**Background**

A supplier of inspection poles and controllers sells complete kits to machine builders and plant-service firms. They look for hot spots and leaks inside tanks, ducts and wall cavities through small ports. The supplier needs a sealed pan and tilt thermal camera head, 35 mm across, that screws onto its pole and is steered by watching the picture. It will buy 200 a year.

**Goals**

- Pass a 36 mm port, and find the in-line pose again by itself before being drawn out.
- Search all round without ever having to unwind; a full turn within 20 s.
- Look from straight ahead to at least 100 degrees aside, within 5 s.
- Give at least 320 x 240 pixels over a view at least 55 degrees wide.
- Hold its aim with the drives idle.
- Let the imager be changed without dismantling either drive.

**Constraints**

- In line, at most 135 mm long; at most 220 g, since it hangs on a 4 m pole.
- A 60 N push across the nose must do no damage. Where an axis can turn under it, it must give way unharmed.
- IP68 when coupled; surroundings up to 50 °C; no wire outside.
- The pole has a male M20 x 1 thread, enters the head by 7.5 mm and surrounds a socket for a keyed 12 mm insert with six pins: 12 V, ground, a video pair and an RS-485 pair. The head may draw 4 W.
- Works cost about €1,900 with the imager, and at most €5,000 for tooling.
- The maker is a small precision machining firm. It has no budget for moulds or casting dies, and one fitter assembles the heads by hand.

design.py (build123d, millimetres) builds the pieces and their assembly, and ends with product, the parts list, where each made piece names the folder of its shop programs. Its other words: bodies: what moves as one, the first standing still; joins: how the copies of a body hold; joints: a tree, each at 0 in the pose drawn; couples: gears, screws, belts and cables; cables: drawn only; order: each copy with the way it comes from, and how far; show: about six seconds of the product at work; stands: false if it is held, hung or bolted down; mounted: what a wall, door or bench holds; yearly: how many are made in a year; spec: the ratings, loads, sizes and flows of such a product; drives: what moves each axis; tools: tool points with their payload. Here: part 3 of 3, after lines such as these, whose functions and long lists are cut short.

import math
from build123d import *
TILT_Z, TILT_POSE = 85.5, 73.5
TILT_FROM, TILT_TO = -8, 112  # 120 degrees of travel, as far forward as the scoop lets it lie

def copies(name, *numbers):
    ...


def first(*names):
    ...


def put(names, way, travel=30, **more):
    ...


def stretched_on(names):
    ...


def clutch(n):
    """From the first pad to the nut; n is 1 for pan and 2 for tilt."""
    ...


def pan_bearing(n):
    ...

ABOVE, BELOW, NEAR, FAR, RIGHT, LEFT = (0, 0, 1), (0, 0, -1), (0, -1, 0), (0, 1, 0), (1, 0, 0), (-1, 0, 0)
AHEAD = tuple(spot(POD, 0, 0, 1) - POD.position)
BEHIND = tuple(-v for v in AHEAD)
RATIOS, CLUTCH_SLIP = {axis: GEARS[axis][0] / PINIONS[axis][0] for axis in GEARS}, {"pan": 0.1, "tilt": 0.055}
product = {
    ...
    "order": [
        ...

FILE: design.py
        {"group": "turret", "steps": [
            {"put": ["Turret-1"]}, put("@spindle", BELOW), put(copies("Spindle screw", 1, 2, 3, 4), BELOW), put("Magnet-1", BELOW),
            put("Dowel-3", NEAR, 10), put("Dowel-4", FAR, 10), put("Port liner-1", NEAR, 12), put("Port seal-1", NEAR, 10)]},
        {"group": "pan frame", "steps": [
            {"put": ["Pan frame-1"]}, put("@pan motor", RIGHT, 15), put("Motor clamp-1", RIGHT, 15), put(copies("Clamp screw", 1, 2), RIGHT, 15),
            put(first("Slip ring stator", "Slip ring rotor"), LEFT, 15), put("Motor clamp-2", LEFT, 15), put(copies("Clamp screw", 3, 4), LEFT, 15)]},
        {"group": "base board", "steps": [{"put": ["Base board-1"]}, put(first("Tail plug", "Base plug", "Pan motor plug"), BELOW, 10), put("Home plug-1", ABOVE, 10)]},
        {"group": "cone", "steps": [{"put": ["Cone cap-1"]}, stretched_on("Shell seal-2")]},
        {"group": "connector", "steps": [{"put": ["Connector insert-1"]}, stretched_on("Connector seal-1")]},
        {"group": "pod board", "steps": [{"put": ["Pod board-1"]}, put(first("Harness plug", "Pod plug", "Tilt motor plug"), NEAR, 10)]},
        {"group": "tilt clutch", "steps": [{"put": ["Clutch hub-1"]}, *[put(piece, FAR, 20) for piece in clutch(2)]]},
        # Frame, motor and board are built and run on the bench, and go into the shell on two dowels.
        {"group": "tilt frame", "steps": [
            {"put": ["Tilt frame-1"]}, put("@tilt motor", BEHIND, 15), put("Motor clamp-3", BEHIND, 15), put(copies("Clamp screw", 5, 6), BEHIND, 15),
            put("@pod board", FAR, 12), put(copies("Board screw", 3, 4), FAR, 12)]},
        {"group": "drive arm", "steps": [
            {"put": ["Drive arm-1"]}, put("Seal sleeve-1", FAR, 18), put("Thrust washer-1", FAR, 18), put("Arm liner-1", BELOW, 35), put("Port liner-2", FAR, 10),
            put("Arm plug-1", FAR, 10), put("Stopper-1", BELOW, 10)]},
        {"group": "idler arm", "steps": [{"put": ["Idler arm-1"]}, put(["Idler bush-1", *copies("Magnet", 2, 3)], NEAR, 10)]},
        {"group": "imager", "steps": [
            {"put": ["Core carrier-1"]}, stretched_on(first("Pod seal", "Nose seal")), put("Imager-1", BEHIND), put(copies("Core screw", 1, 2), AHEAD, 20)]},
        {"group": "front shell", "steps": [
            {"put": ["Front shell-1"]}, *[put(piece, BEHIND) for piece in first("Window seal", "Window", "Window washer", "Window ring")]]},
        {"group": "pod", "steps": [
            {"put": ["Rear shell-1"]}, put("Drive bush-1", NEAR, 10), put(copies("Dowel", 5, 6), AHEAD, 25), put("@tilt frame", AHEAD, 35), put(copies("Frame screw", 3, 4), AHEAD),
            put("@tilt clutch", AHEAD, 25), put("Tilt seal-1", NEAR, 10), put("@drive arm", NEAR, 18),
            put("Set screw-1", LEFT, 20),  # through the open mouth; then the arm's lead is plugged to the board
            put("@imager", AHEAD, 15), put(copies("Frame screw", 5, 6), AHEAD), put("Desiccant-1", AHEAD, 15), put("@front shell", AHEAD),
            put(copies("Pod screw", 1, 2), NEAR, 10), put(copies("Pod screw", 3, 4), FAR, 10)]},
        {"put": ["Pan carrier-1"]}, stretched_on(first("Shell seal", "Pan seal")), put([*copies("Dowel", 1, 2), "Home switch-1"], BELOW, 12),
        put(pan_bearing(1), BELOW, 20), put("Outer spacer-1", BELOW, 15), put("Spacer shim-1", BELOW, 15), put(pan_bearing(2), BELOW, 15),
        put("Bearing retainer-1", BELOW, 10), put("Retainer screw-1", BELOW, 10),
        put("@turret", ABOVE), *[put(piece, BELOW, 12) for piece in ("Pressure plate-1", *clutch(1))],
        put("@pan frame", BELOW, 20), put(copies("Frame screw", 1, 2), BELOW), put("Arm socket-1", NEAR, 15),
        put("Base shell-1", BELOW), put("@base board", BELOW, 15), put(copies("Board screw", 1, 2), BELOW, 15),
        put("@cone", BELOW, 15), put("Tail sleeve-1", BELOW, 15), put("@connector", BELOW, 20), put("Connector nut-1", BELOW, 20), stretched_on("Coupling seal-1"),
        put("@pod", NEAR, 40), put(copies("Arm screw", 1, 2, 3, 4), NEAR, 10), put("@idler arm", FAR, 10), put(copies("Arm screw", 5, 6, 7, 8), FAR, 10),
    ],
    "show": [
        {"move": {"tilt": -TILT_POSE}, "seconds": 1.2},
        {"move": {"tilt": TILT_TO - TILT_POSE, "pan": -70}, "seconds": 1.6},
        {"move": {"tilt": 10, "pan": 170}, "seconds": 2.2},
        {"move": {"tilt": 0, "pan": 0}, "seconds": 1.5},
    ],
    "stands": False, "mounted": first("Tail sleeve", "Connector insert"),
    "spec": {"grams": 170, "volts": 12, "watts": 3.2, "ip": 68, "mates": [["Tail sleeve-1", "M20x1"]],
             "loads": [{"joint": joint, "newton_metres": torque} for joint, torque in CLUTCH_SLIP.items()]},
}
